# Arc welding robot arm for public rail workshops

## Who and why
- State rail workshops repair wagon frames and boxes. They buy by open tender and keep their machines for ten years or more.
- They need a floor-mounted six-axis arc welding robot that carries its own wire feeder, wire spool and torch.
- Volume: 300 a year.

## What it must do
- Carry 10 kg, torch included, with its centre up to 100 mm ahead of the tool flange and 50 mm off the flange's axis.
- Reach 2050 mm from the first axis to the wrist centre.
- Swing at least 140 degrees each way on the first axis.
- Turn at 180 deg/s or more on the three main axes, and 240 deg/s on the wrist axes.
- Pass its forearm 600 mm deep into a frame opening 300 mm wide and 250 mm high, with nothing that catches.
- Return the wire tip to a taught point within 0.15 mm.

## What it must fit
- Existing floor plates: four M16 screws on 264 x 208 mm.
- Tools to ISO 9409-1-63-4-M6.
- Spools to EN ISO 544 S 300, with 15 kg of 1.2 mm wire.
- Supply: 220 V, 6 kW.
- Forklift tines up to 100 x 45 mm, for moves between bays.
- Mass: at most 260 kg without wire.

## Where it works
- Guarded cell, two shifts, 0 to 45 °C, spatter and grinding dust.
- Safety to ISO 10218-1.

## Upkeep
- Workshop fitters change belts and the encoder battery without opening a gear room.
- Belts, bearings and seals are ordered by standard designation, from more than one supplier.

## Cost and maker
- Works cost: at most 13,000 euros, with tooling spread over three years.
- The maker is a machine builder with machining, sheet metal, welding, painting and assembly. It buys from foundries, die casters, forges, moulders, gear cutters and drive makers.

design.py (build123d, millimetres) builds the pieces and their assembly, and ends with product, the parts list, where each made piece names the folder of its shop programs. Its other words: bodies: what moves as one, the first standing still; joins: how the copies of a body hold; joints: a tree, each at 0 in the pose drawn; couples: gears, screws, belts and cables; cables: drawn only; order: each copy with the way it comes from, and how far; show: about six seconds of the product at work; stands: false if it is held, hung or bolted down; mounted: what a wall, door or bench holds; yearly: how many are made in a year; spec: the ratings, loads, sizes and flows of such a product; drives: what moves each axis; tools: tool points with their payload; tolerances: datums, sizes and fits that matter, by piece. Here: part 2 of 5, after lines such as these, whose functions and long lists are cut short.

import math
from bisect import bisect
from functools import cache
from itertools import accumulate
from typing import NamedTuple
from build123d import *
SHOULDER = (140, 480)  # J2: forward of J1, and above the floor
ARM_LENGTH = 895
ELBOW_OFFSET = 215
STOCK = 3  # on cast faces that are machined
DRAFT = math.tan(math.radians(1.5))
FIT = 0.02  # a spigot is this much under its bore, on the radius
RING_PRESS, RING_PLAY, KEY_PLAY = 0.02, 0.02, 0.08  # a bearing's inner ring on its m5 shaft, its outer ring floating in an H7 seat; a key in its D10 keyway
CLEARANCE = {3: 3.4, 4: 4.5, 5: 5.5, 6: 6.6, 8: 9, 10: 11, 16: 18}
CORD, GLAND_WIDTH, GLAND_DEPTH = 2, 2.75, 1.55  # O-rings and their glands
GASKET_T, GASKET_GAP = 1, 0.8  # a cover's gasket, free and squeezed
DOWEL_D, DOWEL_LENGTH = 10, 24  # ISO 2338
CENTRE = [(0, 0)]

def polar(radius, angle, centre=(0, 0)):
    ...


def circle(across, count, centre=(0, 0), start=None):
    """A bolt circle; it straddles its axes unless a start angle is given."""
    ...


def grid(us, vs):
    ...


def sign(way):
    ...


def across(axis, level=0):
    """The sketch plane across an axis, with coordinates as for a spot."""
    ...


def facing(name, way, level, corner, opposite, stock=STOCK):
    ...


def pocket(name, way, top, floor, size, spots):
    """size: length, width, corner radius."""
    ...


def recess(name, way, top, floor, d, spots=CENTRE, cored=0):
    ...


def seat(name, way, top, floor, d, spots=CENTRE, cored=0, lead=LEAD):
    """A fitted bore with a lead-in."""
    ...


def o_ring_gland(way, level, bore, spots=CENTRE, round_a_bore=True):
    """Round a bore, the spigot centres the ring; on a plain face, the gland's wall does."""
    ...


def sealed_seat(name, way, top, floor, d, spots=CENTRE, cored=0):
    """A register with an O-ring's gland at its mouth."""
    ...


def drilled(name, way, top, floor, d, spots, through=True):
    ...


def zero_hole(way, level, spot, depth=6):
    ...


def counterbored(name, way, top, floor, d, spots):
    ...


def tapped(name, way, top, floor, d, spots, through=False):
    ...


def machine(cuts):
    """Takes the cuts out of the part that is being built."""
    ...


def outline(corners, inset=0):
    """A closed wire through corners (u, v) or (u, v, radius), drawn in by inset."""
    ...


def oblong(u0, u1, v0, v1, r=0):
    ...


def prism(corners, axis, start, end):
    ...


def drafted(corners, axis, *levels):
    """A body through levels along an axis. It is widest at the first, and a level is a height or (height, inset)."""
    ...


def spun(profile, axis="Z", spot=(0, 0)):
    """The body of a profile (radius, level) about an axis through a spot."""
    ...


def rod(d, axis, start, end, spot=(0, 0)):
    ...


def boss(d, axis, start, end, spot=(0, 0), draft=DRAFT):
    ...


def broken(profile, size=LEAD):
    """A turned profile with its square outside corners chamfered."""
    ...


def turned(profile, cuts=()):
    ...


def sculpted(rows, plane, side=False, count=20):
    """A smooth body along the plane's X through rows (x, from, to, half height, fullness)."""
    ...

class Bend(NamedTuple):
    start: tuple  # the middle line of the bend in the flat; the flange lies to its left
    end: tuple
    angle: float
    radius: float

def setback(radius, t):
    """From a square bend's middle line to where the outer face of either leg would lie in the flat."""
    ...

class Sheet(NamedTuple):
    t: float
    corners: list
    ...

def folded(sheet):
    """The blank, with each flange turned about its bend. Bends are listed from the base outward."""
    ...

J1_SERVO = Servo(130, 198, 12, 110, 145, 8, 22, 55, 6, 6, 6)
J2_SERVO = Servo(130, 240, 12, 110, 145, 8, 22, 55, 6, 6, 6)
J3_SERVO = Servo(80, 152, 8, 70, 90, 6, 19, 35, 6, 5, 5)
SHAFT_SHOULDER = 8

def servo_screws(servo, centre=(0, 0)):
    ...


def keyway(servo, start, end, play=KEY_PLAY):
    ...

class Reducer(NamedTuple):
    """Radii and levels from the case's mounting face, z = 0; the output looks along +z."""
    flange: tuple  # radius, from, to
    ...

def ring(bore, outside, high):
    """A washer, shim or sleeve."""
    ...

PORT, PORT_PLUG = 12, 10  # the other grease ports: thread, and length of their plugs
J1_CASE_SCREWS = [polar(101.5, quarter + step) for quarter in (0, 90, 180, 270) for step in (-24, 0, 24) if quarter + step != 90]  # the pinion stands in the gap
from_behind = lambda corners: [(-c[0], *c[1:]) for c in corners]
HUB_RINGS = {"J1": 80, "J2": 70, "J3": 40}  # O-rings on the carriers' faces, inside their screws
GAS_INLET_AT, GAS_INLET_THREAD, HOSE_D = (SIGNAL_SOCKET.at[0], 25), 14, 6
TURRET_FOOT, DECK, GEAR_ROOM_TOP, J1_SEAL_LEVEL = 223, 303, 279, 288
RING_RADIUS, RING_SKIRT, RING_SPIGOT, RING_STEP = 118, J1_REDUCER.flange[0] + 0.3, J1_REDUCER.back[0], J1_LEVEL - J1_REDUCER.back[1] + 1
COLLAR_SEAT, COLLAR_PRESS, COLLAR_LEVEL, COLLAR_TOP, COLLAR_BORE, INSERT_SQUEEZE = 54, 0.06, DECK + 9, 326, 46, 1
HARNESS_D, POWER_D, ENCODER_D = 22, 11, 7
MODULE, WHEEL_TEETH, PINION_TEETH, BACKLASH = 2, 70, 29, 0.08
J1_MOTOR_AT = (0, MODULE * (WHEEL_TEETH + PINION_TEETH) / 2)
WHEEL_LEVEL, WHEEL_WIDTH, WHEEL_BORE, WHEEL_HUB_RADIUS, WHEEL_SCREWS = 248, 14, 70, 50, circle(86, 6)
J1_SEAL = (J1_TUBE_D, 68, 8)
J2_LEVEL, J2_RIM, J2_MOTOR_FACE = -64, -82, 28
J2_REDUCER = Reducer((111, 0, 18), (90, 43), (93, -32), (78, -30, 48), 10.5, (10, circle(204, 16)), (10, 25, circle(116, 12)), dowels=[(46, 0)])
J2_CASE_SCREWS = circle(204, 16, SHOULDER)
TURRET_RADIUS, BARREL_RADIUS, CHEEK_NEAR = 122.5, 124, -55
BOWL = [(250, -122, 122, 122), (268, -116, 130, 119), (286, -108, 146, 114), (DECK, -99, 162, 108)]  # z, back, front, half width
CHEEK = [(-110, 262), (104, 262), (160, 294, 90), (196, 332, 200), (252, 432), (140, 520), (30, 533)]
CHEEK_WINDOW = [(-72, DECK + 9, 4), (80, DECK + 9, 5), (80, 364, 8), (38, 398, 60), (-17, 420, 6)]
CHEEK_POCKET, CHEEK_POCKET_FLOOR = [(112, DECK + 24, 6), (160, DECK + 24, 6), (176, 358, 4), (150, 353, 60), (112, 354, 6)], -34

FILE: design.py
DECK_PADS = [(-16, 16, -74), (22, 62, -84)]  # from and to in x, and y of the end
SCALLOP = (30, (56, -162, 231), (36, -112, DECK + 10))  # radius, and two points on its axis
# J2's stops stand square to the path of the arm's stop post: a solid boss behind the barrel, and a cradle milled in the cheek's front edge. Each bears 23 kN
POST_RADIUS, BUFFERS, J2_STOPS = 160, {"J2": 45, "J3": 33}, (-83, 154)  # the arm's angles from upright
post_at = lambda angle, radius=POST_RADIUS: polar(radius, 90 - angle, SHOULDER)
rear_face = lambda radius: polar(BUFFERS["J2"] / 2, 180 - J2_STOPS[0], post_at(J2_STOPS[0], radius))
REAR_STOP = [rear_face(POST_RADIUS - 45), (*rear_face(POST_RADIUS + 16), 4), (rear_face(POST_RADIUS + 16)[0], 388), (-10, 400), (24, 430)]
FRONT_STOP, FRONT_STOP_FLOOR = [(140, 300), (168, 290, 10), (201, 319, 3), (201, 362), (176, 345)], -27
MOTOR_BOSS_END, MOTOR_BOSS_HALF = 190, 78
MOTOR_BOSS = [(-MOTOR_BOSS_HALF - 4, TURRET_FOOT - 2, 10), (36, TURRET_FOOT - 2, 14), (MOTOR_BOSS_HALF + 2, 280, 14), (MOTOR_BOSS_HALF + 2, DECK + 7, 6), (-MOTOR_BOSS_HALF - 4, DECK + 7, 6)]
# J1's striker is a steel bar in a socket. It bears the drive's peak torque; a crash at full speed and load, 915 J, bends it 24 degrees at 20 kN, and it is changed.
STRIKER_AT, STRIKER_D, STRIKER_HALF, STRIKER_FRONT, STRIKER_BACK, STRIKER_END = (142, 0), 36, 15, 8, 12, 172
SHANK_D, SHANK_ENDS, STRIKER_LUG = 35, (286, 346), (228, 243)
STRIKER_BOSS = [(114, SHANK_ENDS[0] - STOCK, 6), (166, SHANK_ENDS[0] - STOCK, 6), (178, 304, 20), (178, SHANK_ENDS[1] + 6, 6), (114, SHANK_ENDS[1] + 6, 6)]
STRIKER_BOSS_HALF, STRIKER_SCREW_AT = 40, sum(SHANK_ENDS) / 2
SPOOL_BRACKET_SCREWS = grid((-46, 14), (246, 282))
VERNIER_SCREWS = grid((6,), (204, 258))
J1_OUTLET, J1_OUTLET_FACE, J2_PORTS = (0, 267), -121, circle(154, 2, SHOULDER)

TURRET_CUTS = [
    facing("foot", "-Z", TURRET_FOOT, (-TURRET_RADIUS - 1, -TURRET_RADIUS - 1), (TURRET_RADIUS + 1, TURRET_RADIUS + 1), stock=5),
    *sealed_seat("ring's register", "-Z", TURRET_FOOT, TURRET_FOOT + 5, 2 * RING_SPIGOT, cored=166),
    recess("seal's face", "-Z", GEAR_ROOM_TOP, J1_SEAL_LEVEL, 84),
    seat("seal's seat", "-Z", J1_SEAL_LEVEL, J1_SEAL_LEVEL + J1_SEAL[2], J1_SEAL[1]),
    seat("collar's seat", "-Z", J1_SEAL_LEVEL + J1_SEAL[2], COLLAR_LEVEL + 2, COLLAR_SEAT, lead=0),
    tapped("case screws", "-Z", TURRET_FOOT, TURRET_FOOT + 28, 10, J1_CASE_SCREWS),
    pocket("room for the striker to bend", "-Z", BOWL[0][0], SHANK_ENDS[0], (56, 52, 11), [(TURRET_RADIUS + 28.5, 0)]),
    seat("striker's socket", "-Z", *SHANK_ENDS, SHANK_D, [STRIKER_AT], lead=0),
    facing("J1 motor's face", "+Z", DECK, (-MOTOR_BOSS_HALF - 6, 33), (MOTOR_BOSS_HALF + 6, MOTOR_BOSS_END + 4), stock=7),
    *sealed_seat("J1 motor's register", "+Z", DECK, DECK - 7, J1_SERVO.spigot, [J1_MOTOR_AT]),
    recess("room for the pinion", "+Z", DECK - 7, WHEEL_LEVEL - 4, MODULE * (PINION_TEETH + 4), [J1_MOTOR_AT]),
    recess("room for the pinion's screw", "+Z", WHEEL_LEVEL - 4, 234, 38, [J1_MOTOR_AT]),
    tapped("J1 motor screws", "+Z", DECK, DECK - 16, 8, servo_screws(J1_SERVO, J1_MOTOR_AT)),
    recess("J2 rim", "-Y", J2_RIM - STOCK, J2_RIM, 2 * BARREL_RADIUS - 4, [SHOULDER], cored=170),
    recess("room for the J2 flange", "-Y", J2_RIM, J2_LEVEL, 2 * J2_REDUCER.flange[0] + 2, [SHOULDER], cored=170),
    *sealed_seat("J2 case's register", "-Y", J2_LEVEL, J2_LEVEL + 34, 2 * J2_REDUCER.back[0], [SHOULDER], cored=168),
    tapped("J2 case screws", "-Y", J2_LEVEL, J2_LEVEL + 20, 10, J2_CASE_SCREWS),
    recess("front stop's cradle", "-Y", CHEEK_NEAR - 1, FRONT_STOP_FLOOR, BUFFERS["J2"] + 3, [post_at(J2_STOPS[1] - step) for step in (5, 0.5)]),
    recess("J2 motor's face", "+Y", J2_MOTOR_FACE + STOCK, J2_MOTOR_FACE, 184, [SHOULDER], cored=96),
    *sealed_seat("J2 motor's register", "+Y", J2_MOTOR_FACE, 4, J2_SERVO.spigot, [SHOULDER], cored=96),
    tapped("J2 motor screws", "+Y", J2_MOTOR_FACE, J2_MOTOR_FACE - 16, 8, servo_screws(J2_SERVO, SHOULDER)),
    facing("spool bracket's face", "+Y", MOTOR_BOSS_END, (-MOTOR_BOSS_HALF, TURRET_FOOT - 4), (MOTOR_BOSS_HALF, DECK + 8)),
    tapped("spool bracket screws", "+Y", MOTOR_BOSS_END, MOTOR_BOSS_END - 18, 8, SPOOL_BRACKET_SCREWS),
    tapped("J2 grease ports", "+Y", J2_MOTOR_FACE, 4, PORT, J2_PORTS, through=True),
    tapped("J1 grease outlet", "-X", J1_OUTLET_FACE, -84, PORT, [J1_OUTLET], through=True),
    counterbored("striker screw's head", "+Y", STRIKER_BOSS_HALF, STRIKER_BOSS_HALF - 3, 13, [(STRIKER_AT[0], STRIKER_SCREW_AT)]),
    drilled("striker screw", "+Y", STRIKER_BOSS_HALF - 3, SHANK_D / 2 - 1, CLEARANCE[6], [(STRIKER_AT[0], STRIKER_SCREW_AT)]),
    zero_hole("-X", SHOULDER[0] - 120, (-72, SHOULDER[1]), 4),
]


def bowl_outline(z, back, front, half):
    """An egg-shaped level of the bowl, widest across the first axis."""
    ends = [Vector(0, -half, z), Vector(0, half, z)]
    arc = lambda reach: Edge.make_spline([Vector(reach * math.sin(math.pi * k / 8), -half * math.cos(math.pi * k / 8), z) if 0 < k < 8 else ends[k // 8] for k in range(9)],
                                         [Vector(reach, 0, 0), Vector(-reach, 0, 0)])
    return Wire([arc(front), arc(back)])


@cache
def turret_body():
    far = J2_MOTOR_FACE
    with BuildPart() as body:
        add(rod(2 * TURRET_RADIUS, "Z", TURRET_FOOT - 5, BOWL[0][0]))
        add(drafted(oblong(-200, 200, TURRET_FOOT - 4.8, 400), "Y", 0, -125, 125), mode=Mode.INTERSECT)
        add(Solid.make_loft([bowl_outline(*row) for row in BOWL]))
        add(drafted(oblong(-200, 200, 100, DECK + 0.5), "Y", 0, -130, 130), mode=Mode.INTERSECT)
        add(drafted(CHEEK, "Y", 0, (CHEEK_NEAR + 2, 4), (CHEEK_NEAR, 6), far - 2))
        add(spun([(0, J2_RIM - STOCK), (BARREL_RADIUS - 5, J2_RIM - STOCK), (BARREL_RADIUS, 0), (BARREL_RADIUS - 1, far, 4), (96, far), (94, far + STOCK), (0, far + STOCK)], "Y", SHOULDER))
        add(drafted(MOTOR_BOSS, "Y", 10, MOTOR_BOSS_END + STOCK))
        add(drafted(STRIKER_BOSS, "Y", 0, -STRIKER_BOSS_HALF, STRIKER_BOSS_HALF))
        add([drafted(REAR_STOP, "Y", 0, CHEEK_NEAR + 1, far - 3), drafted(FRONT_STOP, "Y", 0, CHEEK_NEAR + 1, 3)])
        add([drafted(oblong(x0, x1, DECK - 8, DECK + 6.5, 2), "Y", CHEEK_NEAR + 5, end) for x0, x1, end in DECK_PADS])
        add(drafted(oblong(J1_OUTLET_FACE, -100, J1_OUTLET[1] - 12, J1_OUTLET[1] + 12, 2), "Y", 0, -12, 12))  # pad for the grease outlet
        add(drafted(CHEEK_WINDOW, "Y", 0, (-60, -2), (34, -1)), mode=Mode.SUBTRACT)
        add(drafted(CHEEK_POCKET, "Y", -60, CHEEK_POCKET_FLOOR), mode=Mode.SUBTRACT)
        radius, low, high = SCALLOP
        add(Solid.make_cylinder(radius, (Vector(high) - Vector(low)).length, Plane(low, z_dir=Vector(high) - Vector(low))), mode=Mode.SUBTRACT)
    return body.part


@cache
def turret_room():
    """The grease room of the J1 gears, and the way through the J2 barrel."""
    return [spun([(0, TURRET_FOOT - 8), (86, TURRET_FOOT - 8), (85, GEAR_ROOM_TOP, 5), (0, GEAR_ROOM_TOP)]),
            spun([(0, J2_RIM - STOCK), (88, J2_RIM - STOCK), (84.5, 4, 6), (51, 4), (51, J2_MOTOR_FACE + STOCK), (0, J2_MOTOR_FACE + STOCK)], "Y", SHOULDER)]


def make_turret():
    with BuildPart() as turret:
        add(turret_body())
        add(turret_room(), mode=Mode.SUBTRACT)
        machine(TURRET_CUTS)
    return turret.part


STRIKER = broken([(0, STRIKER_END), (STRIKER_D / 2, STRIKER_END), (STRIKER_D / 2, SHANK_ENDS[0] - 1), (SHANK_D / 2 - FIT, SHANK_ENDS[0]), (SHANK_D / 2 - FIT, SHANK_ENDS[1]), (0, SHANK_ENDS[1])], 0.8)
STRIKER_CUTS = [
    *[facing("flank", way, sign(way) * STRIKER_HALF, (-STRIKER_D / 2, STRIKER_END - 4), (STRIKER_D / 2, SHANK_ENDS[0] - 2)) for way in ("-Y", "+Y")],
    *[facing("front", "+X", STRIKER_FRONT, (-STRIKER_D / 2, low), (STRIKER_D / 2, high), STRIKER_D / 2 - STRIKER_FRONT) for low, high in ((STRIKER_END - 10, STRIKER_LUG[0]), (STRIKER_LUG[1], SHANK_ENDS[0] - 2))],
    facing("back", "-X", -STRIKER_BACK, (-STRIKER_D / 2, STRIKER_END - 4), (STRIKER_D / 2, STRIKER_END + 40), STRIKER_D / 2 - STRIKER_BACK),  # lets it drop out past the base
    pocket("vernier's seat", "+X", STRIKER_D / 2, STRIKER_FRONT, (24, 36, 6), [(12.5, sum(STRIKER_LUG) / 2)]),
    tapped("vernier screws", "+X", STRIKER_FRONT, STRIKER_FRONT - 9, 4, VERNIER_SCREWS),
    tapped("striker screw", "+Y", SHANK_D / 2, 0, 6, [(0, STRIKER_SCREW_AT)]),
]
VERNIER_FACE = STRIKER_AT[0] + STRIKER_FRONT


def make_j1_striker():
    return turned(STRIKER, STRIKER_CUTS)


VERNIER = Sheet(3, oblong(1, 13, 194, 270, 2), (6, 230), holes=[(CLEARANCE[4], VERNIER_SCREWS)])


def make_vernier_plate():
    return folded(VERNIER)


# Spool holder. The bracket is drawn from the far side: u is -x, v is z.
SPOOL_AT, BRACKET_T, BRACKET_RADIUS, SPOOL_BRACKET_TOP = (-214, 349), 6, 8, 545
HUB_CIRCLE, HUB_FLANGE, HUB_HEADS = 66, 13, 3.4
HUB_HOLES = circle(HUB_CIRCLE, 4)
SPOOL_FOLD = SPOOL_BRACKET_TOP - setback(BRACKET_RADIUS, BRACKET_T)
SPOOL_PLANE = MOTOR_BOSS_END + BRACKET_T
SLEEVE = (6.4, 10, 2.6)  # steel sleeves carry the screws' force through the covers
SPOOL_SIZE, SPOOL_PIN_AT = (52, 300, 100), (44.5, 0)  # EN ISO 544 S 300: its bore is 50.5 to 53, its width 100 to 103, and it has a 10 mm hole for the drive pin
# The wire rises from the winding, through the outlet in the covers' rim, to a guide in the bracket's top, where the liner begins
GUIDE_AT, GUIDE_THREAD, OUTLET_ANGLE, OUTLET_SIZE = (-330, SPOOL_PLANE + SLEEVE[2] + HUB_FLANGE + SPOOL_SIZE[2] / 2), 12, 132, (70, 22)
SPOOL_HUB_SCREWS = circle(HUB_CIRCLE, 4, SPOOL_AT, OUTLET_ANGLE + 45)
SPOOL_BRACKET = Sheet(BRACKET_T, from_behind([(32, 230, 8), (32, 298, 8), (-118, 298, 20), (-282, 474, 6), (-282, SPOOL_FOLD + 80, 6), (-379, SPOOL_FOLD + 80, 6), (-379, 432, 6), (-196, 230, 20)]), (200, 300),
                      [Bend((282, SPOOL_FOLD), (379, SPOOL_FOLD), 90, BRACKET_RADIUS)],
                      [(CLEARANCE[8], from_behind(SPOOL_BRACKET_SCREWS))],
                      cuts=[tapped("hub screws", "+Z", BRACKET_T, 0, 6, from_behind(SPOOL_HUB_SCREWS), True),
                            tapped("wire guide", "+Y", SPOOL_BRACKET_TOP, SPOOL_BRACKET_TOP - BRACKET_T, GUIDE_THREAD, [(-GUIDE_AT[0], GUIDE_AT[1] - MOTOR_BOSS_END)], True)])
COVER_RADIUS, COVER_DEPTH, COVER_WALL, COVER_EDGE, COVER_GAP = 172, 65, 2.5, 22, 0.6
COVER_CLAMPED, LID_WASHER = SLEEVE[2], (6.4, 18, 1.6)  # ISO 7093


def spool_cover_profile(inset):
    """Half of the spool cover, from its rim at z = 0 to its face."""
    return [(0, 0), (COVER_RADIUS - inset, 0), (COVER_RADIUS - 3 - inset, COVER_DEPTH - inset, COVER_EDGE - inset), (0, COVER_DEPTH - inset)]


SPOOL_COVER_CUTS = [drilled("sleeves", "+Z", COVER_DEPTH, COVER_DEPTH - COVER_WALL, SLEEVE[1] + 0.5, HUB_HOLES + CENTRE)]
OUTLET_CUT = pocket("wire outlet", "-Z", 0, OUTLET_SIZE[1], (24, OUTLET_SIZE[0], 6), [(COVER_RADIUS - 5, 0)])


def make_spool_bracket():
    return folded(SPOOL_BRACKET)


def make_spool_cover():
    with BuildPart() as cover:
        add(spun(spool_cover_profile(0)))
        add(spun(spool_cover_profile(COVER_WALL)), mode=Mode.SUBTRACT)
        machine([*SPOOL_COVER_CUTS, OUTLET_CUT])
    return cover.part


HUB_LENGTH = 2 * (COVER_DEPTH - COVER_WALL) + COVER_GAP
SPOOL_SPINDLE_CUTS = [drilled("screw holes", "+Z", HUB_HEADS, 0, CLEARANCE[6], HUB_HOLES), tapped("lid screw", "+Z", HUB_LENGTH, HUB_LENGTH - 19, 6, CENTRE)]
SPOOL_NUT, SPOOL_NUT_LEVEL = (48, 76, 8), HUB_FLANGE + SPOOL_SIZE[2]  # M48 x 2; it clamps the spool against the hub's flange
SPOOL_BARREL, SPOOL_THREAD, HUB_BACK = 50.2, (SPOOL_NUT_LEVEL - 3, HUB_LENGTH - 1), HUB_FLANGE - 3


def spool_axle(play):
    """The spindle's journal and its brake collar, from the hub's back up."""
    return [(10 + play, HUB_BACK - 0.05), (10 + play, 96 - play), (15 + play, 96 - play), (15 + play, 104 + play), (10 + play, 104 + play)]


def make_spool_spindle():
    # The fixed part of a braked spool hub
    return turned([(0, 0), (41, 0), (41, HUB_HEADS), (22, HUB_HEADS), (22, HUB_BACK - 0.05), *spool_axle(0), (10, HUB_LENGTH), (0, HUB_LENGTH)], SPOOL_SPINDLE_CUTS)


def make_spool_hub():
    # The turning part, with its drive pin; the spindle's screws are reached through its flange
    r, thread, (start, end), bore = SPOOL_BARREL / 2, SPOOL_NUT[0] / 2, SPOOL_THREAD, spool_axle(0.05)
    with BuildPart() as hub:
        add(spun([(bore[0][0], end), *bore[:0:-1], (bore[0][0], HUB_BACK), (54, HUB_BACK), (54, HUB_FLANGE), (r, HUB_FLANGE), (r, start - 2), (thread, start), (thread, end)]))
        add(spun(broken(oblong(0, 4.75, HUB_FLANGE - 1, HUB_FLANGE + 12), 1), "Z", SPOOL_PIN_AT))
        machine([drilled("way for the screws", "+Z", HUB_FLANGE, HUB_BACK, 11, HUB_HOLES)])
    return hub.part


def make_spool_nut():
    with BuildPart() as nut:
        add(ring(*SPOOL_NUT))
        with PolarLocations(SPOOL_NUT[1] / 2 + 2, 8):
            Cylinder(6, 3 * SPOOL_NUT[2], mode=Mode.SUBTRACT)  # finger grips
    return nut.part


def make_wire_spool():
    # Wound with wire
    bore, flange, width = SPOOL_SIZE[0] / 2, SPOOL_SIZE[1] / 2, SPOOL_SIZE[2]
    return turned([(bore, 0), (flange, 0), (flange, 4), (flange - 10, 4), (flange - 10, width - 4), (flange, width - 4), (flange, width), (bore, width)],
                  [drilled("drive pin's hole", "-Z", 0, 14, 10, [SPOOL_PIN_AT], through=False)])


def make_wire_guide():
    """Its flange lies under the bracket, and the liner plugs in from above."""
    r = GUIDE_THREAD / 2
    with BuildPart() as guide:
        with BuildSketch():
            RegularPolygon(8.5, 6, major_radius=False)
        extrude(amount=-5)
        add(spun([(0, 0), (r, 0), (r, BRACKET_T - 0.7), (r - 0.7, BRACKET_T), (0, BRACKET_T)]))
        add(spun([(0, -5), (5, -5), (1.5, -1), (1.5, 0), (3.5, 0), (3.5, BRACKET_T), (0, BRACKET_T)]), mode=Mode.SUBTRACT)
    return guide.part


# ================================================================== lower arm, along z from J2
ARM_PARTING, ARM_BACK, ARM_FAR, ARM_WALL = -138, -130, -245, 9
# z, middle, half width at the parting, half width where the sides would reach ARM_FAR
ARM_ROWS = [(0, 0, 103, 47), (100, -8, 92, 54), (200, -19, 75, 52), (300, -25, 66, 47), (400, -26, 61, 44), (500, -25, 61, 43), (600, -20, 62, 40), (700, -12, 65, 33), (800, -3, 66, 25), (ARM_LENGTH, 0, 65, 19)]
ARM_FACE = [(-168, -112), (-183, 0), (-200, 100), (-218, 200), (-230, 300), (-235, 400), (-234, 500), (-225, 600), (-207, 700), (-184, 800), (-163, ARM_LENGTH), (-146, 975)]  # y, z
LOWER_OPENING = [(0, -74), (52, -53), (73, 0), (66, 60), (48, 115), (22, 152), (-4, 162), (-32, 150), (-58, 112), (-72, 58), (-73, 0), (-52, -53)]
UPPER_OPENING = [(-3, 757), (17, 768), (33, 805), (42, 850), (44, 895), (31, 927), (0, 940), (-31, 927), (-44, 895), (-43, 850), (-37, 805), (-23, 768)]
ARM_PADS = [(-21, 232, -229), (-13, 686, -218)]  # x, z, and y of the face
PAD_SIZE, PAD_SCREW_SPAN = (76, 28), 58
ARM_FLUTE, FLUTE_WIDTH, FLUTE_DEPTH = (240, 680), 58, 4
J3_LEVEL = -38
J3_REDUCER = Reducer((79.5, 0, 14), (66, 60), (66, -14), (55, -12, 65), 8.5, (6, circle(147, 16)), (10, 20, circle(62, 8)), dowels=[(46, 0)])
J2_OUTPUT, J3_OUTPUT = J2_LEVEL - J2_REDUCER.output[2], J3_LEVEL - J3_REDUCER.output[2]
ELBOW_HUB = (0, ARM_LENGTH)
J2_HUB_SCREWS, J3_HUB_SCREWS = J2_REDUCER.output_screws[2], circle(62, 8, ELBOW_HUB)
HUB_FLOOR, J2_HEADS, J3_HEADS = -136, -123, -120
# Grease goes in on each reducer's motor side, through its gears, and out by a port in the arm's hub. J2's lies under the hub cover
J2_OUTLET, J2_GALLERY = (0, -22), (58, 4)
HUB_WASHER = (10.5, 20, 2)  # ISO 7089 M10, 300 HV

HUB_DOWELS = [(J2_OUTPUT, J2_REDUCER.dowels[0]), (J3_OUTPUT, (J3_REDUCER.dowels[0][0], ARM_LENGTH))]
DOWEL_SLOT = (DOWEL_D + 2, DOWEL_D + 2 * FIT, 4.5)  # radial, so that the register centres the hub and the dowel only clocks it
CLAMPS = [(-2, 100, -149), (0, 826, -142)]  # x, z, and y of the seat
CLAMP_SCREW_SPAN = 46
# Each stop post is sunk in a cast lug, which reaches almost to the blow and spreads it to both side walls
POSTS = [((0, POST_RADIUS), -58), (polar(104, -86, ELBOW_HUB), -44)]  # spot, and y of the lug's face
POST_LUGS = [(144, 60, 54), (116, 48, 42)]  # length and width at the root, diameter at the face
SHELF_SWEEP = 246  # the upper lug keeps inside this diameter, for the feeder's shelf to swing past
POST_D, POST_SOCKET, POST_NOSE, POST_SCREW = 25, 56, 26, 8
# Beside the upper opening the side walls are solid, and a bulkhead joins them: x and z of one side, and z of the bulkhead with y of its edge.
SOLID_SIDE, BULKHEAD = [(70, 660), (22, 752), (22, 1000), (90, 1000), (90, 660)], (846, 852, -160)
ARM_WEB, WEB_FACE = oblong(-52, 52, 790, 875, 8), -108  # thickens the back from the upper lug to the hub, against torsion
LOWER_WEB, LOWER_WEB_FACE = [(-76, 20, 8), (76, 20, 8), (52, 150, 8), (-78, 150, 8)], -110  # thickens the back from the lower hub to its lug, against sideways bending
LOWER_SOLID_SIDE = [(100, -20), (60, 30), (40, 130), (75, 200), (120, 200), (120, -20)]  # x and z of one solid side wall, beside the lower opening
ARM_RIB = oblong(-110, -63, 34, 43, 2)  # on the rear wall, inside the lower opening
ARM_MARK = [(22, 940), (52, 925), (56, 988, 2), (30, 1000, 2)]
pad_screws = lambda x, z, span: grid((x - span / 2, x + span / 2), (z,))

ARM_CUTS = [
    recess("J2 hub's face", "+Y", J2_OUTPUT + 3 + STOCK, J2_OUTPUT + 3, 176),
    seat("J2 carrier's register", "+Y", J2_OUTPUT + 3, J2_OUTPUT, 2 * J2_REDUCER.output[0]),
    o_ring_gland("+Y", J2_OUTPUT, HUB_RINGS["J2"], round_a_bore=False),
    drilled("J2 screws", "+Y", J2_OUTPUT, HUB_FLOOR - 5, CLEARANCE[10], J2_HUB_SCREWS),
    recess("grease gallery", "+Y", J2_OUTPUT, J2_OUTPUT - J2_GALLERY[1], J2_GALLERY[0]),
    recess("J3 hub's face", "+Y", J3_OUTPUT + 3 + STOCK, J3_OUTPUT + 3, 134, [ELBOW_HUB]),
    seat("J3 carrier's register", "+Y", J3_OUTPUT + 3, J3_OUTPUT, 2 * J3_REDUCER.output[0], [ELBOW_HUB]),
    o_ring_gland("+Y", J3_OUTPUT, HUB_RINGS["J3"], [ELBOW_HUB], round_a_bore=False),
    drilled("J3 screws", "+Y", J3_OUTPUT, J3_HEADS - 4, CLEARANCE[10], J3_HUB_SCREWS),
    *[pocket("dowel's slot", "+Y", y, y - DOWEL_LENGTH / 2 - 1, DOWEL_SLOT, [spot]) for y, spot in HUB_DOWELS],
    *[cut for (spot, y), lug in zip(POSTS, POST_LUGS) for cut in (
        recess("lug's face", "+Y", y + STOCK, y, lug[2] + 6, [spot]), seat("stop post's socket", "+Y", y, y - POST_SOCKET, POST_D, [spot]),
        tapped("stop post", "+Y", y - POST_SOCKET, y - POST_SOCKET - 16, POST_SCREW, [spot]))],
    recess("J2 hub's floor", "-Y", HUB_FLOOR - 4, HUB_FLOOR, 140),
    counterbored("J2 screw heads", "-Y", HUB_FLOOR, J2_HEADS, HUB_WASHER[1] + 1, J2_HUB_SCREWS),
    tapped("hub cover screw", "-Y", HUB_FLOOR, HUB_FLOOR + 12, 8, CENTRE),
    recess("J3 hub's floor", "-Y", -140, J3_HEADS, 84, [ELBOW_HUB]),
    tapped("J2 grease outlet", "-Y", HUB_FLOOR, J2_OUTPUT - J2_GALLERY[1], PORT, [J2_OUTLET], through=True),
    tapped("J3 grease outlet", "-Y", J3_HEADS, J3_OUTPUT - GLAND_DEPTH, PORT, [ELBOW_HUB], through=True),
    *[cut for x, z, y in CLAMPS for cut in (pocket("clamp's seat", "-Y", y - STOCK, y, (66, 38, 6), [(x, z)]), tapped("clamp screws", "-Y", y, ARM_BACK, 5, pad_screws(x, z, CLAMP_SCREW_SPAN), through=True))],
    *[drilled("clamp screws' run-out", "+Y", web, ARM_BACK, CLEARANCE[5], pad_screws(x, z, CLAMP_SCREW_SPAN), through=False) for (x, z, y), web in zip(CLAMPS, (LOWER_WEB_FACE, WEB_FACE))],
    *[cut for x, z, y in ARM_PADS for cut in (pocket("pad", "-Y", y - STOCK, y, (PAD_SIZE[0] + 12, PAD_SIZE[1] + 8, 8), [(x, z)]), tapped("pad threads", "-Y", y, y + 8, 6, pad_screws(x, z, PAD_SCREW_SPAN)))],
    zero_hole("-X", -87, (-116, 0)),
    zero_hole("-X", -63, (-112, ARM_LENGTH)),
]


def arm_outline(y, inset=0):
    """The arm's outline at a level; it narrows from the parting outward."""
    share = max((y - ARM_PARTING) / (ARM_FAR - ARM_PARTING), 0)
    rows = [(z, x, wide + (narrow - wide) * share - inset) for z, x, wide, narrow in ARM_ROWS]
    along = [(0, 0, 1), (0, 0, 1)]
    front, back = ([Vector(x + hand * half, y, z) for z, x, half in rows] for hand in (1, -1))
    side = lambda spots: Edge.make_spline(spots, along, parameters=[z for z, x, half in rows], scale=False)
    return Wire([side(front), Edge.make_three_point_arc(front[-1], (0, y, ARM_LENGTH + rows[-1][2]), back[-1]), side(back), Edge.make_three_point_arc(back[0], (0, y, -rows[0][2]), front[0])])


def arm_slab(inset):
    """All that lies behind the arm's bowed outer face."""
    face = [Vector(-150, y + inset, z) for y, z in ARM_FACE]
    back = [face[-1], Vector(-150, 0, face[-1].Z), Vector(-150, 0, face[0].Z), face[0]]
    return Solid.extrude(Face(Wire([Edge.make_spline(face), *(Edge.make_line(a, b) for a, b in zip(back, back[1:]))])), (300, 0, 0))


def arm_at(z):
    """The middle of the outer face at a height: x, y."""
    between = lambda table: next(a + (b - a) * (z - za) / (zb - za) for (za, a), (zb, b) in zip(table, table[1:]) if z <= zb)
    return between([row[:2] for row in ARM_ROWS]), between([row[::-1] for row in ARM_FACE])


def opening(spots, start, end):
    """An egg-shaped opening along y, narrower toward its end."""
    middle = Vector(sum(x for x, z in spots), 0, sum(z for x, z in spots)) / len(spots)
    ring = lambda y, inset: Wire([Edge.make_spline([Vector(x, y, z) - (Vector(x, 0, z) - middle).normalized() * inset for x, z in spots], periodic=True, parameters=list(range(len(spots) + 1)))])
    return Solid.make_loft([ring(start, -1), ring(end, abs(end - start) * 1.3 * DRAFT - 1)], ruled=True)


@cache
def arm_body():
    with BuildPart() as body:
        add(Solid.make_loft([arm_outline(ARM_BACK, 4), arm_outline(ARM_BACK - 3, 1), arm_outline(ARM_PARTING), arm_outline(ARM_FAR)], ruled=True))
        add(arm_slab(0), mode=Mode.INTERSECT)
        heights = [ARM_FLUTE[0] + (ARM_FLUTE[1] - ARM_FLUTE[0]) * k / 6 for k in range(7)]
        sweep_radius = (FLUTE_WIDTH ** 2 / 4 + FLUTE_DEPTH ** 2) / (2 * FLUTE_DEPTH)
        add(Solid.make_loft([Wire.make_circle(sweep_radius, Plane((x, y + FLUTE_DEPTH - sweep_radius, z))) for z in heights for x, y in [arm_at(z)]]), mode=Mode.SUBTRACT)
        for x, z, y in ARM_PADS:
            add(drafted(oblong(x - PAD_SIZE[0] / 2 - 1, x + PAD_SIZE[0] / 2 + 1, z - PAD_SIZE[1] / 2 - 1, z + PAD_SIZE[1] / 2 + 1, 5), "Y", y + 24, (y - STOCK, 2)))
        add(spun([(0, ARM_PARTING), (96, ARM_PARTING), (96, ARM_BACK - 1), (87, ARM_BACK + 5, 6), (86, J2_OUTPUT + 3 + STOCK), (0, J2_OUTPUT + 3 + STOCK)], "Y"))
        add(spun([(0, ARM_PARTING), (63.5, ARM_PARTING), (62.5, J3_OUTPUT + 3 + STOCK), (0, J3_OUTPUT + 3 + STOCK)], "Y", ELBOW_HUB))
        for ((x, z), y), (length, width, top) in zip(POSTS, POST_LUGS):
            middle = arm_at(z)[0]
            root, face = oblong(middle - length / 2, middle + length / 2, z - width / 2, z + width / 2, top / 2 - 4), oblong(x - top / 2, x + top / 2, z - top / 2, z + top / 2, top / 2 - 4)
            lug = Solid.make_loft([across("Y", ARM_BACK - 1) * outline(root), across("Y", y + STOCK) * outline(face)], ruled=True)
            add(lug & boss(SHELF_SWEEP, "Y", ARM_BACK - 2, y + STOCK + 1, ELBOW_HUB, 0.8 * DRAFT) if z > ARM_LENGTH / 2 else lug)
        add(drafted(LOWER_WEB, "Y", ARM_BACK - 1, LOWER_WEB_FACE))
        add(drafted(ARM_WEB, "Y", ARM_BACK - 1, WEB_FACE))
        add(drafted(ARM_MARK, "Y", ARM_PARTING, -112))
    return body.part


@cache
def arm_room():
    floor = ARM_BACK - ARM_WALL
    with BuildPart() as room:
        add(Solid.make_loft([arm_outline(floor, ARM_WALL + 1), arm_outline(ARM_FAR, ARM_WALL + 1)], ruled=True))
        add(arm_slab(ARM_WALL + 3), mode=Mode.INTERSECT)
        for hand in (1, -1):
            add(prism([(arm_at(z)[0] + hand * x, z) for x, z in LOWER_SOLID_SIDE], "Y", floor + 1, ARM_FAR), mode=Mode.SUBTRACT)
            add(prism([(arm_at(SOLID_SIDE[1][1])[0] + hand * x, z) for x, z in SOLID_SIDE], "Y", floor + 1, ARM_FAR), mode=Mode.SUBTRACT)
        add(prism(oblong(-90, 90, BULKHEAD[0], 1000), "Y", floor + 1, ARM_FAR), mode=Mode.SUBTRACT)
        add(opening(LOWER_OPENING, floor, -260))
        add(opening(UPPER_OPENING, floor, -240))
        add(drafted(ARM_RIB, "Y", floor + 1, -178), mode=Mode.SUBTRACT)
        add(drafted(oblong(-60, 60, *BULKHEAD[:2]), "Y", floor + 1, BULKHEAD[2]), mode=Mode.SUBTRACT)
        for x, z, y in CLAMPS:
            add(drafted(oblong(x - 32, x + 32, z - 20, z + 20, 6), "Y", floor + 1, y - STOCK), mode=Mode.SUBTRACT)
        add(boss(76, "Y", floor - 1, J3_HEADS - STOCK, ELBOW_HUB))
    return room.part


def make_lower_arm():
    with BuildPart() as arm:
        add(arm_body())
        add(arm_room(), mode=Mode.SUBTRACT)
        machine(ARM_CUTS)
    return arm.part


HUB_COVER_D, HUB_COVER_T, HUB_COVER_BOSS = 136, 4, 10
HUB_COVER_CUTS = [facing("back", "-Z", 0, (-70, -70), (70, 70), stock=2), drilled("screw hole", "+Z", HUB_COVER_BOSS, 0, CLEARANCE[8], CENTRE),
                  counterbored("head", "+Z", HUB_COVER_BOSS, 3, 15, CENTRE)]


@cache
def hub_cover_body():
    with BuildPart() as body:
        add(spun([(0, -2), (HUB_COVER_D / 2, -2), (HUB_COVER_D / 2 - 0.3, HUB_COVER_T), (37, HUB_COVER_T), (36, 7), (31, 7), (30, HUB_COVER_T + 1), (17, HUB_COVER_T + 1), (16, HUB_COVER_BOSS), (0, HUB_COVER_BOSS)]))
        for angle in (35, 140, 252):
            add(Rot(0, 0, angle) * drafted(oblong(12, 65, -4, 4, 2), "Z", 2, (8.5, 1.5)))
    return body.part


def make_hub_cover():
    with BuildPart() as cover:
        add(hub_cover_body())
        machine(HUB_COVER_CUTS)
    return cover.part


# Harness clamp: a saddle whose feet lie on z = 0, with a slit rubber block inside that squeezes the harness.
CLAMP_T, CLAMP_INSIDE, CLAMP_HEIGHT, CLAMP_LENGTH, CLAMP_CROWN, CLAMP_FOOT_RADIUS = 1.5, 28, 51, 36, 13, 1.5
HARNESS_LIFT = CLAMP_HEIGHT - CLAMP_T - CLAMP_INSIDE / 2


def clamp_sheet():
    foot, crown = setback(CLAMP_FOOT_RADIUS, CLAMP_T), setback(CLAMP_CROWN, CLAMP_T)
    lines = list(accumulate([-CLAMP_INSIDE / 2 - foot, CLAMP_HEIGHT - foot - crown, CLAMP_INSIDE + 2 * CLAMP_T - 2 * crown, CLAMP_HEIGHT - foot - crown]))
    half, screw = CLAMP_LENGTH / 2, CLAMP_SCREW_SPAN / 2
    other = lines[3] + lines[0] + screw
    bends = [Bend((u, half), (u, -half), angle, r) for u, angle, r in zip(lines, (90, -90, -90, 90), (CLAMP_FOOT_RADIUS, CLAMP_CROWN, CLAMP_CROWN, CLAMP_FOOT_RADIUS))]
    return Sheet(CLAMP_T, oblong(-screw - 8, other + 8, -half, half, 4), (-screw, 10), bends, [(CLEARANCE[5], [(-screw, 0), (other, 0)])])


CLAMP_RUBBER = Sheet(20, [(-CLAMP_INSIDE / 2, 0), (CLAMP_INSIDE / 2, 0), (CLAMP_INSIDE / 2, CLAMP_HEIGHT - CLAMP_T, CLAMP_CROWN), (-CLAMP_INSIDE / 2, CLAMP_HEIGHT - CLAMP_T, CLAMP_CROWN)], (8, 8),
                     holes=[(HARNESS_D - 1, [(0, HARNESS_LIFT)])], windows=[oblong(-1, 1, -1, HARNESS_LIFT)])


def make_harness_clamp():
    return folded(clamp_sheet())


def make_clamp_rubber():
    return folded(CLAMP_RUBBER)


POST_HEAD = 10
STOP_POST = broken([(CLEARANCE[POST_SCREW] / 2, -POST_SOCKET), (POST_D / 2 - FIT, -POST_SOCKET), (POST_D / 2 - FIT, POST_NOSE), (7, POST_NOSE), (7, POST_HEAD), (CLEARANCE[POST_SCREW] / 2, POST_HEAD)])


def make_stop_post():
    return turned(STOP_POST)


def stop_buffer(axis):
    return turned([(POST_D / 2 + FIT, 0), (BUFFERS[axis] / 2, 0), (BUFFERS[axis] / 2, POST_NOSE + 2, 2), (POST_D / 2 + FIT, POST_NOSE + 2)])


# ================================================================== elbow, from J3; the forearm's axis runs along x
J4_AXIS = (0, ELBOW_OFFSET)
ELBOW_DISC, ELBOW_FAR, ELBOW_BARREL, ELBOW_BACK, ELBOW_FRONT = 86, 38, 81, 36, 224
J3_MOTOR_FACE = 14
UPRIGHT = Plane((0, 0, 0), x_dir=(0, 0, 1), z_dir=(0, 1, 0))
ELBOW_WEB = [(-36, -40, 74, 34, 6), (10, -35, 96, 37, 6), (50, -15, 119, 41, 5.5), (80, 14, 142, 47, 5), (105, 38, 167, 54, 4.5), (130, 40, 194, 61, 4), (160, 40, 215, 68, 3.5), (205, 44, 220, 76, 3.5)]
# The web is cored down to the ring round J3, and stays solid where the stop post meets it
ELBOW_WEB_ROOM = [(30, 80, 96, 24, 4), (50, 69, 108, 30, 4.5), (72, 54, 124, 36, 4.5), (92, 50, 142, 41, 4.5), (105, 48, 157, 46, 4.5), (130, 48, 164, 52, 4.5), (160, 48, 164, 58, 4), (205, 50, 164, 64, 4)]
BRACKET_SCREWS = [polar(95, angle) for angle in (132, 161, 190)]
BRACKET_LOBE = [(-20, -40), (-20, 84, 4), (-78, 84, 12), (-108, 36, 30), (-108, -30, 14)]
CAP_SCREWS = circle(134, 4)
# The duct for the J3 motor's lead runs between a cap screw and the corner where the ring meets the back face
J3_DUCT, J3_DUCT_SLOPE = oblong(20, 115, 24, 45), 30
J3_PORTS = {"-Z": (0, -12), "-X": (-12, 0)}
J3_LUG = oblong(-45, 0, 60, 91, 2)  # the stop post meets it past one end of J3, and the web past the other
J4_LEVEL = 178
J4_REDUCER = Reducer((71, 0, 19), (60, 24), (60, -4), (57.5, -2, 49), 22.6, (5, circle(132, 12)), (5, 12, circle(100, 12)))
J4_BEARING, J4_BEARING_LEVEL = (45, 58, 7), 38  # 6809
JUNCTION_FACE, JUNCTION = -80, (66, 194, ELBOW_OFFSET - 37, ELBOW_OFFSET + 37)
JUNCTION_SCREWS = grid((75, 120, 185), (ELBOW_OFFSET - 28, ELBOW_OFFSET + 28))
ELBOW_PADS, ELBOW_PAD_TOP = (87, 163), ELBOW_OFFSET + 95

BELT_PITCH, BELT_WIDTH, BELT_BACK, PITCH_LINE = 5, 9, 1.7, 0.57  # HTD 5M
pitch_radius = lambda teeth: teeth * BELT_PITCH / (2 * math.pi)


def belt_span(length, small, large):
    """The distance of two pulleys under a stock belt."""
    rest, step = length - BELT_PITCH * (small + large) / 2, pitch_radius(large) - pitch_radius(small)
    return (rest + math.sqrt(rest ** 2 - 8 * step ** 2)) / 4


J4_TEETH, J4_BELT = (24, 40), 310
INLINE_PLUG_D, J4_PLUG_END = 19, 48
J4_MOTOR_AT = (0, ELBOW_OFFSET - belt_span(J4_BELT, *J4_TEETH))
MOTOR_PLATE_T, PLATE_SLOT_SPAN, WRIST_SLOT_SPAN = 5, (37.5, 20), (37.5, 26)  # the slots lie clear of the belts
J4_PLATE_SCREWS = grid((-PLATE_SLOT_SPAN[0], PLATE_SLOT_SPAN[0]), (J4_MOTOR_AT[1] - PLATE_SLOT_SPAN[1], J4_MOTOR_AT[1] + PLATE_SLOT_SPAN[1]))
BELT_COVER_SCREWS = grid((-56, 56), (ELBOW_OFFSET - 24, ELBOW_OFFSET + 20))

ELBOW_CUTS = [
    recess("J3 case's face", "-Y", J3_LEVEL - 14, J3_LEVEL, 164, cored=118),
    *sealed_seat("J3 case's register", "-Y", J3_LEVEL, J3_LEVEL + 16, 2 * J3_REDUCER.back[0], cored=118),
    tapped("J3 case screws", "-Y", J3_LEVEL, J3_LEVEL + 14, 6, J3_REDUCER.case_screws[1]),
    pocket("junction box's face", "-Y", JUNCTION_FACE - 2 * STOCK, JUNCTION_FACE, (140, 90, 10), [((JUNCTION[0] + JUNCTION[1]) / 2, ELBOW_OFFSET)]),
    tapped("junction box screws", "-Y", JUNCTION_FACE, JUNCTION_FACE + 8, 4, JUNCTION_SCREWS),
    recess("motor cap's face", "+Y", ELBOW_FAR + 12, ELBOW_FAR, 150, cored=100),
    pocket("feeder bracket's face", "+Y", ELBOW_FAR + STOCK + 1, ELBOW_FAR, (110, 150, 10), [(-66, 22)]),
    recess("room for the J3 motor", "+Y", ELBOW_FAR, J3_MOTOR_FACE, 112),
    *sealed_seat("J3 motor's register", "+Y", J3_MOTOR_FACE, -3, J3_SERVO.spigot),
    tapped("J3 motor screws", "+Y", J3_MOTOR_FACE, J3_MOTOR_FACE - 10, 6, servo_screws(J3_SERVO)),
    *[tapped("J3 grease port", way, -ELBOW_DISC, -60, PORT, [spot], through=True) for way, spot in J3_PORTS.items()],
    tapped("motor cap screws", "+Y", ELBOW_FAR, ELBOW_FAR - 9, 4, CAP_SCREWS),
    tapped("feeder bracket screws", "+Y", ELBOW_FAR, ELBOW_FAR - 18, 8, BRACKET_SCREWS),
    recess("front face", "+X", ELBOW_FRONT + 6, ELBOW_FRONT, 170, [J4_AXIS], cored=128),
    seat("J4 case's register", "+X", ELBOW_FRONT, J4_LEVEL, 2 * J4_REDUCER.flange[0], [J4_AXIS], cored=130),
    recess("room for the J4 case", "+X", J4_LEVEL + STOCK, J4_LEVEL - 5, 122, [J4_AXIS], cored=100),
    tapped("J4 case screws", "+X", J4_LEVEL, J4_LEVEL - 15, 5, circle(132, 12, J4_AXIS), through=True),
    facing("back face", "-X", ELBOW_BACK, (-76, 92), (76, ELBOW_OFFSET + 76), stock=6),
    seat("J4 bearing's seat", "-X", ELBOW_BACK, 50, J4_BEARING[1] + RING_PLAY, [J4_AXIS]),
    pocket("way for the J4 motor", "-X", ELBOW_BACK, 52, (63, 67, 6), [J4_MOTOR_AT]),
    tapped("J4 motor plate screws", "-X", ELBOW_BACK, ELBOW_BACK + 8, 4, J4_PLATE_SCREWS),
    tapped("belt cover screws", "-X", ELBOW_BACK, ELBOW_BACK + 9, 4, BELT_COVER_SCREWS),
    *[tapped("pad threads", "+Z", ELBOW_PAD_TOP, ELBOW_PAD_TOP - 10, 6, grid((x,), (-22, 22))) for x in ELBOW_PADS],
    zero_hole("-X", 1 - ELBOW_DISC, (-28, 0), 5),
    zero_hole("+Z", ELBOW_OFFSET + ELBOW_BARREL, (ELBOW_FRONT - 12, 0)),
]


@cache
def elbow_body():
    side, x0, x1, z0, z1 = ELBOW_FAR + STOCK, *JUNCTION
    with BuildPart() as body:
        add(spun([(0, ELBOW_BACK - 6), (68, ELBOW_BACK - 6), (79, 62, 60), (ELBOW_BARREL, 110, 300), (ELBOW_BARREL, ELBOW_FRONT + 6), (0, ELBOW_FRONT + 6)], "X", J4_AXIS))
        add(sculpted(ELBOW_WEB, UPRIGHT))
        add(drafted(oblong(ELBOW_BACK - 5.5, ELBOW_FRONT + 5.5, -200, 400), "Y", 0, -90, 90), mode=Mode.INTERSECT)
        add(spun([(0, -side), (ELBOW_DISC - 1.5, -side, 3), (ELBOW_DISC, 0), (ELBOW_DISC - 1.5, side, 3), (0, side)], "Y"))
        add(drafted(oblong(ELBOW_BACK - 5, 66, 92, ELBOW_OFFSET, 6), "Y", 0, -53, 53))
        add(drafted(BRACKET_LOBE, "Y", 0, side))
        add(drafted(J3_LUG, "Y", 0, -36, 12))
        add(drafted(oblong(x0 - 3, x1 + 3, z0 - 3, z1 + 3, 10), "Y", -30, JUNCTION_FACE - STOCK))
        for step in (-21, -7, 7, 21):
            add(drafted(oblong(x1, ELBOW_FRONT - 6, ELBOW_OFFSET + step - 3, ELBOW_OFFSET + step + 3, 1.5), "Y", -74, (-85, 1.2)))  # cooling ribs
        for x in ELBOW_PADS:
            add(drafted(oblong(x - 9, x + 9, ELBOW_OFFSET + 62, ELBOW_PAD_TOP, 2), "Y", 0, -34, 34))
        add(boss(124, "Y", -side - 12, -3), mode=Mode.SUBTRACT)
    return body.part


@cache
def elbow_room():
    with BuildPart() as room:
        add(spun([(0, 48), (62, 48, 6), (70, 80, 30), (70.5, 163, 1.5), (52, 163), (52, J4_LEVEL + STOCK), (67, J4_LEVEL + STOCK), (68, ELBOW_FRONT + 10), (0, ELBOW_FRONT + 10)], "X", J4_AXIS))
        add(sculpted(ELBOW_WEB_ROOM, UPRIGHT, count=16))
        add(drafted(oblong(84, 160, ELBOW_OFFSET - 23, ELBOW_OFFSET + 23, 10), "Y", -40, JUNCTION_FACE - 25))
        add(Rot(0, -J3_DUCT_SLOPE, 0) * prism(J3_DUCT, "Y", J3_MOTOR_FACE + STOCK, ELBOW_FAR - 5))
        add(boss(104, "Y", J3_MOTOR_FACE + STOCK, ELBOW_FAR + 30))
    return room.part


def make_elbow():
    with BuildPart() as elbow:
        add(elbow_body())
        add(elbow_room(), mode=Mode.SUBTRACT)
        machine(ELBOW_CUTS)
    return elbow.part


# Covers are drawn from their joint face, z = 0, outward.
COVER_STOCK, COVER_CAST_WALL = 2, 4
CAP_RADIUS, CAP_LENGTH, CAP_FLANGE, CAP_TAPER = 61.5, 136, 6, 2.6
CAP_CUTS = [facing("joint face", "-Z", 0, (-75, -75), (75, 75), stock=COVER_STOCK), drilled("screw holes", "-Z", 0, CAP_FLANGE, CLEARANCE[4], CAP_SCREWS)]


@cache
def motor_cap_body():
    with BuildPart() as body:
        add(spun([(0, -COVER_STOCK), (73, -COVER_STOCK), (72.7, CAP_FLANGE), (CAP_RADIUS, CAP_FLANGE, 1), (CAP_RADIUS - CAP_TAPER, CAP_LENGTH, 5), (0, CAP_LENGTH)]))
        for k in range(8):
            add(Rot(0, 0, 22.5 + 45 * k) * drafted(oblong(50, CAP_RADIUS + 2, -4.2, 4.2, 3.2), "Z", 2, (CAP_LENGTH - 5, 2.5)))
    return body.part


def motor_cap_room():
    inner = CAP_RADIUS - COVER_CAST_WALL
    return spun([(0, -COVER_STOCK), (inner, -COVER_STOCK), (inner - CAP_TAPER, CAP_LENGTH - COVER_CAST_WALL, 3), (0, CAP_LENGTH - COVER_CAST_WALL)])


CAP_GASKET = Sheet(GASKET_T, oblong(-73, 73, -73, 73, 73), (CAP_RADIUS + 4, 0), holes=[(2 * (CAP_RADIUS - COVER_CAST_WALL), CENTRE), (CLEARANCE[4], CAP_SCREWS)])


def make_cap_gasket():
    return folded(CAP_GASKET)


def make_motor_cap():
    with BuildPart() as cap:
        add(motor_cap_body())
        add(motor_cap_room(), mode=Mode.SUBTRACT)
        machine(CAP_CUTS)
    return cap.part


JUNCTION_DEPTH, JUNCTION_HEADS = 45, 38
GLAND_AT, GLAND_FACE = (158, 20), JUNCTION[2] - 1
LEAD_OUT_AT, LEAD_OUT_FACE = (ELBOW_OFFSET - 4, 20), JUNCTION[0] - 1
MOTOR_LEAD_D, LEAD_THREAD = 7, 32  # with the split gland off, an in-line plug passes the hole beside the other lines
# The lead gland's insert has a hole for each line: its diameter, and its place in y and z
LEADS = {"J5": (MOTOR_LEAD_D, (-4, -3.9)), "J6": (MOTOR_LEAD_D, (-4, 3.9)), "sensor": (3, (7.8, 0)), "feeder": (5, (4.2, -4.2)), "gas": (HOSE_D, (3.8, 4))}
JUNCTION_GASKET = Sheet(GASKET_T, oblong(*JUNCTION, 9), (100, JUNCTION[2] + 2), holes=[(CLEARANCE[4], JUNCTION_SCREWS)], windows=[oblong(JUNCTION[0] + 4, JUNCTION[1] - 4, JUNCTION[2] + 14, JUNCTION[3] - 14, 4)])
JUNCTION_CUTS = [facing("joint face", "-Z", 0, (JUNCTION[0] - 5, JUNCTION[2] - 5), (JUNCTION[1] + 3, JUNCTION[3] + 3), stock=COVER_STOCK),
                 drilled("screw holes", "+Z", JUNCTION_DEPTH, 0, CLEARANCE[4], JUNCTION_SCREWS), counterbored("heads", "+Z", JUNCTION_DEPTH, JUNCTION_HEADS, 8, JUNCTION_SCREWS),
                 facing("gland's face", "-Y", GLAND_FACE, (GLAND_AT[0] - 24, 0), (GLAND_AT[0] + 24, JUNCTION_DEPTH)), tapped("gland", "-Y", GLAND_FACE, GLAND_FACE + 7, 32, [GLAND_AT], through=True),
                 facing("lead-out's face", "-X", LEAD_OUT_FACE, (LEAD_OUT_AT[0] - 24, 0), (LEAD_OUT_AT[0] + 24, JUNCTION_DEPTH)),
                 tapped("lead-out", "-X", LEAD_OUT_FACE, LEAD_OUT_FACE + 7, LEAD_THREAD, [LEAD_OUT_AT], through=True)]


@cache
def junction_box_body():
    x0, x1, z0, z1 = JUNCTION
    with BuildPart() as body:
        add(drafted(oblong(x0, x1, z0, z1, 9), "Z", -COVER_STOCK, JUNCTION_DEPTH - 4, (JUNCTION_DEPTH - 1.2, 2.3), (JUNCTION_DEPTH, 5)))
        add(drafted(oblong(GLAND_AT[0] - 22, GLAND_AT[0] + 22, z0 - 4, z0 + 8, 3), "Z", -COVER_STOCK, 41))
        add(drafted(oblong(x0 - 4, x0 + 8, LEAD_OUT_AT[0] - 22, LEAD_OUT_AT[0] + 22, 3), "Z", -COVER_STOCK, 41))
    return body.part


@cache
def junction_box_room():
    x0, x1, z0, z1 = JUNCTION
    with BuildPart() as room:
        add(drafted(oblong(x0 + 4, x1 - 4, z0 + 4, z1 - 4, 12), "Z", -COVER_STOCK, JUNCTION_DEPTH - 7, (JUNCTION_DEPTH - 4, 3)))
        for x, z in JUNCTION_SCREWS:
            edge = math.copysign(10, z - ELBOW_OFFSET)
            ears = (x0, x + 5) if x < x0 + 15 else (x - 5, x1) if x > x1 - 15 else (x - 5, x + 5)
            add(drafted(oblong(*ears, *sorted((z - edge / 2, z + edge)), 4), "Z", -COVER_STOCK, (JUNCTION_DEPTH, -1)), mode=Mode.SUBTRACT)
    return room.part


def make_junction_box():
    with BuildPart() as box:
        add(junction_box_body())
        add(junction_box_room(), mode=Mode.SUBTRACT)
        machine(JUNCTION_CUTS)
    return box.part


def make_junction_gasket():
    return folded(JUNCTION_GASKET)


def cable_gland(thread, lines):
    """EN 62444, with its thread pointing to -z and its insert drawn tight. lines: (diameter, spot)."""
    r = thread / 2
    with BuildPart() as gland:
        with BuildSketch():
            RegularPolygon(r + 1, 6, major_radius=False)
        extrude(amount=5)
        add(spun([(0, -6), (r, -6), (r, 5), (r + 0.5, 5), (r + 0.5, 1.5 * r + 2, 0.3 * r), (0, 1.5 * r + 2)]))
        add(rod(0.8 * thread, "Z", -6, 5), mode=Mode.SUBTRACT)
        for d, spot in lines:
            add(rod(d, "Z", 0, 2 * thread, spot), mode=Mode.SUBTRACT)
    return gland.part


# Belt cover: u is -y, v is z.
BELT_COVER_DEPTH, BUSH_SEAT = 36, 40
BELT_COVER = [(-49, 96, 14), (49, 96, 14), (49, ELBOW_OFFSET + 49, 40), (-49, ELBOW_OFFSET + 49, 40)]
BELT_COVER_CUTS = [facing("joint face", "-Z", 0, (-66, 92), (66, ELBOW_OFFSET + 53), stock=COVER_STOCK), drilled("screw holes", "+Z", 6, 0, CLEARANCE[4], BELT_COVER_SCREWS),
                   seat("bush's seat", "+Z", BELT_COVER_DEPTH, BELT_COVER_DEPTH - COVER_CAST_WALL - 3, BUSH_SEAT, [J4_AXIS])]
BELT_GASKET_SIDE = [BELT_COVER[1], (49, ELBOW_OFFSET - 32, 2), (62, ELBOW_OFFSET - 32, 6), (62, ELBOW_OFFSET + 28, 6), (47, ELBOW_OFFSET + 28, 2), (30, BELT_COVER[2][1], 20)]
BELT_GASKET = Sheet(GASKET_T, BELT_GASKET_SIDE + from_behind(BELT_GASKET_SIDE)[::-1], (0, 98), holes=[(CLEARANCE[4], BELT_COVER_SCREWS)],
                    windows=[[(-45, 100, 10), (45, 100, 10), (45, ELBOW_OFFSET + 45, 36), (-45, ELBOW_OFFSET + 45, 36)]])


@cache
def belt_cover_body():
    with BuildPart() as body:
        add(drafted(BELT_COVER, "Z", -COVER_STOCK, BELT_COVER_DEPTH - 6, (BELT_COVER_DEPTH - 2, 2.5), (BELT_COVER_DEPTH, 7)))
        for u, v in BELT_COVER_SCREWS:
            add(drafted(oblong(*sorted((u * 0.7, u * 1.12)), v - 7, v + 7, 6), "Z", -COVER_STOCK, 6))
    return body.part


def belt_cover_room():
    return Solid.make_loft([across("Z", z) * outline(BELT_COVER, inset) for z, inset in ((-COVER_STOCK, 4), (BELT_COVER_DEPTH - 7, 4.8), (BELT_COVER_DEPTH - COVER_CAST_WALL, 8))], ruled=True)


def make_belt_gasket():
    return folded(BELT_GASKET)


def make_belt_cover():
    with BuildPart() as cover:
        add(belt_cover_body())
        add(belt_cover_room(), mode=Mode.SUBTRACT)
        machine(BELT_COVER_CUTS)
    return cover.part


# Belt drives. A pulley is drawn from the end of its hub, z = 0, to the end of its teeth. The hub is its flange, and the two of a drive face each other, so the belt is guided both ways
PULLEY_HUB, PULLEY_TEETH = 7, 10
PULLEY_LENGTH = PULLEY_HUB + PULLEY_TEETH
GROOVE_DEPTH, GROOVE_RADIUS, GROOVE_FLARE, GROOVE_TIP = 2.2, 1.6, 6, 0.45  # ISO 13050 H5M


def tip_radius(teeth):
    return pitch_radius(teeth) - PITCH_LINE


def pulley_blank(teeth, bore, hub=PULLEY_HUB):
    r, end = tip_radius(teeth), hub + PULLEY_TEETH
    return broken([(bore / 2, 0), (r + 2, 0), (r + 2, hub), (r, hub), (r, end), (bore / 2, end)], 0.3)


def pulley_cuts(teeth, bore, hub=PULLEY_HUB):
    return [tapped("set screw", way, sign(way) * (tip_radius(teeth) + 2), sign(way) * (bore / 2 - 1), 4, [(0, hub / 2)], through=True) for way in ("-X", "+Y")]


def pulley_outline(teeth):
    """Round-bottomed grooves, whose flared flanks run out in a radius."""
    land, flare, half_pitch = tip_radius(teeth) - 0.02, math.radians(GROOVE_FLARE), math.pi / teeth
    apex = tip_radius(teeth) - GROOVE_DEPTH + GROOVE_RADIUS - GROOVE_RADIUS / math.sin(flare)
    flank = (land - apex * math.cos(half_pitch)) / math.cos(half_pitch - flare)
    groove = [(apex + flank * math.cos(flare), -flank * math.sin(flare), GROOVE_TIP), (apex, 0, GROOVE_RADIUS), (apex + flank * math.cos(flare), flank * math.sin(flare), GROOVE_TIP)]
    return outline([(*tuple(Vector(x, y).rotate(Axis.Z, 360 * k / teeth))[:2], r) for k in range(teeth) for x, y, r in groove])


def pulley(teeth, bore, servo=None, hub=PULLEY_HUB):
    with BuildPart() as wheel:
        extrude(Pos(0, 0, hub) * Face(pulley_outline(teeth)), PULLEY_TEETH, dir=(0, 0, 1))
        add(rod(2 * tip_radius(teeth) + 6, "Z", 0, hub))
        add(spun(pulley_blank(teeth, bore, hub)), mode=Mode.INTERSECT)
        if servo:
            add(keyway(servo, 0, hub + PULLEY_TEETH), mode=Mode.SUBTRACT)
        machine(pulley_cuts(teeth, bore, hub))
    return wheel.part

def belt(small, large, span):
    # An endless belt from a pulley at the origin to one at x = span; its teeth are left undrawn
    with BuildPart() as band:
        for grow, mode in ((BELT_BACK, Mode.ADD), (0, Mode.SUBTRACT)):
            a, b = tip_radius(small) + grow, tip_radius(large) + grow
            angle = 90 + math.degrees(math.asin((b - a) / span))
            with BuildSketch():
                with BuildLine():
                    ThreePointArc(polar(a, angle), (-a, 0), polar(a, -angle))
                    Line(polar(a, -angle), polar(b, -angle, (span, 0)))
                    ThreePointArc(polar(b, -angle, (span, 0)), (span + b, 0), polar(b, angle, (span, 0)))
                    Line(polar(b, angle, (span, 0)), polar(a, angle))
                make_face()
            extrude(amount=BELT_WIDTH, dir=(0, 0, 1), mode=mode)
    return band.part


J4_SHAFT_D, J4_SHAFT_BORE, J4_TUBE_D, J4_TUBE_WALL = 45, 38, 34, 1.5
J4_PULLEY_LEVEL, J4_PULLEY_SEAT, J4_JOURNAL = ELBOW_BACK - SHAFT_SHOULDER + PULLEY_HUB, 44, (J4_BEARING[0] + RING_PRESS) / 2
J4_SHAFT_END = J4_PULLEY_LEVEL - PULLEY_LENGTH
J4_SHAFT = broken([(J4_SHAFT_BORE / 2, J4_SHAFT_END), (J4_PULLEY_SEAT / 2 - FIT, J4_SHAFT_END), (J4_PULLEY_SEAT / 2 - FIT, J4_PULLEY_LEVEL), (J4_JOURNAL, J4_PULLEY_LEVEL), (J4_JOURNAL, J4_BEARING_LEVEL + J4_BEARING[2]),
                   (24.5, J4_BEARING_LEVEL + J4_BEARING[2]), (24.5, 140), (26.5, 142), (26.5, 168), (22.5 + FIT, 168), (22.5 + FIT, 150), (J4_SHAFT_BORE / 2, 150)], 0.4)
J4_SHAFT_CUTS = [tapped("set screw", way, sign(way) * 26.5, sign(way) * 21.5, 4, [(0, 159)], through=True) for way in ("-X", "+Y")]
J4_OUTPUT = J4_LEVEL + J4_REDUCER.output[2]
ROOT_FACE, ROOT_SPIGOT, ROOT_SCREWS = 235, 58, circle(140, 8)
# The cable tube stops on a lip in the flange, and its far end runs in a bush in the belt cover. Lip and bush are flared, and narrower than the tube, so no cable meets its ends
J4_TUBE_ENDS, TUBE_MOUTH = (1, ROOT_FACE + 12), 30
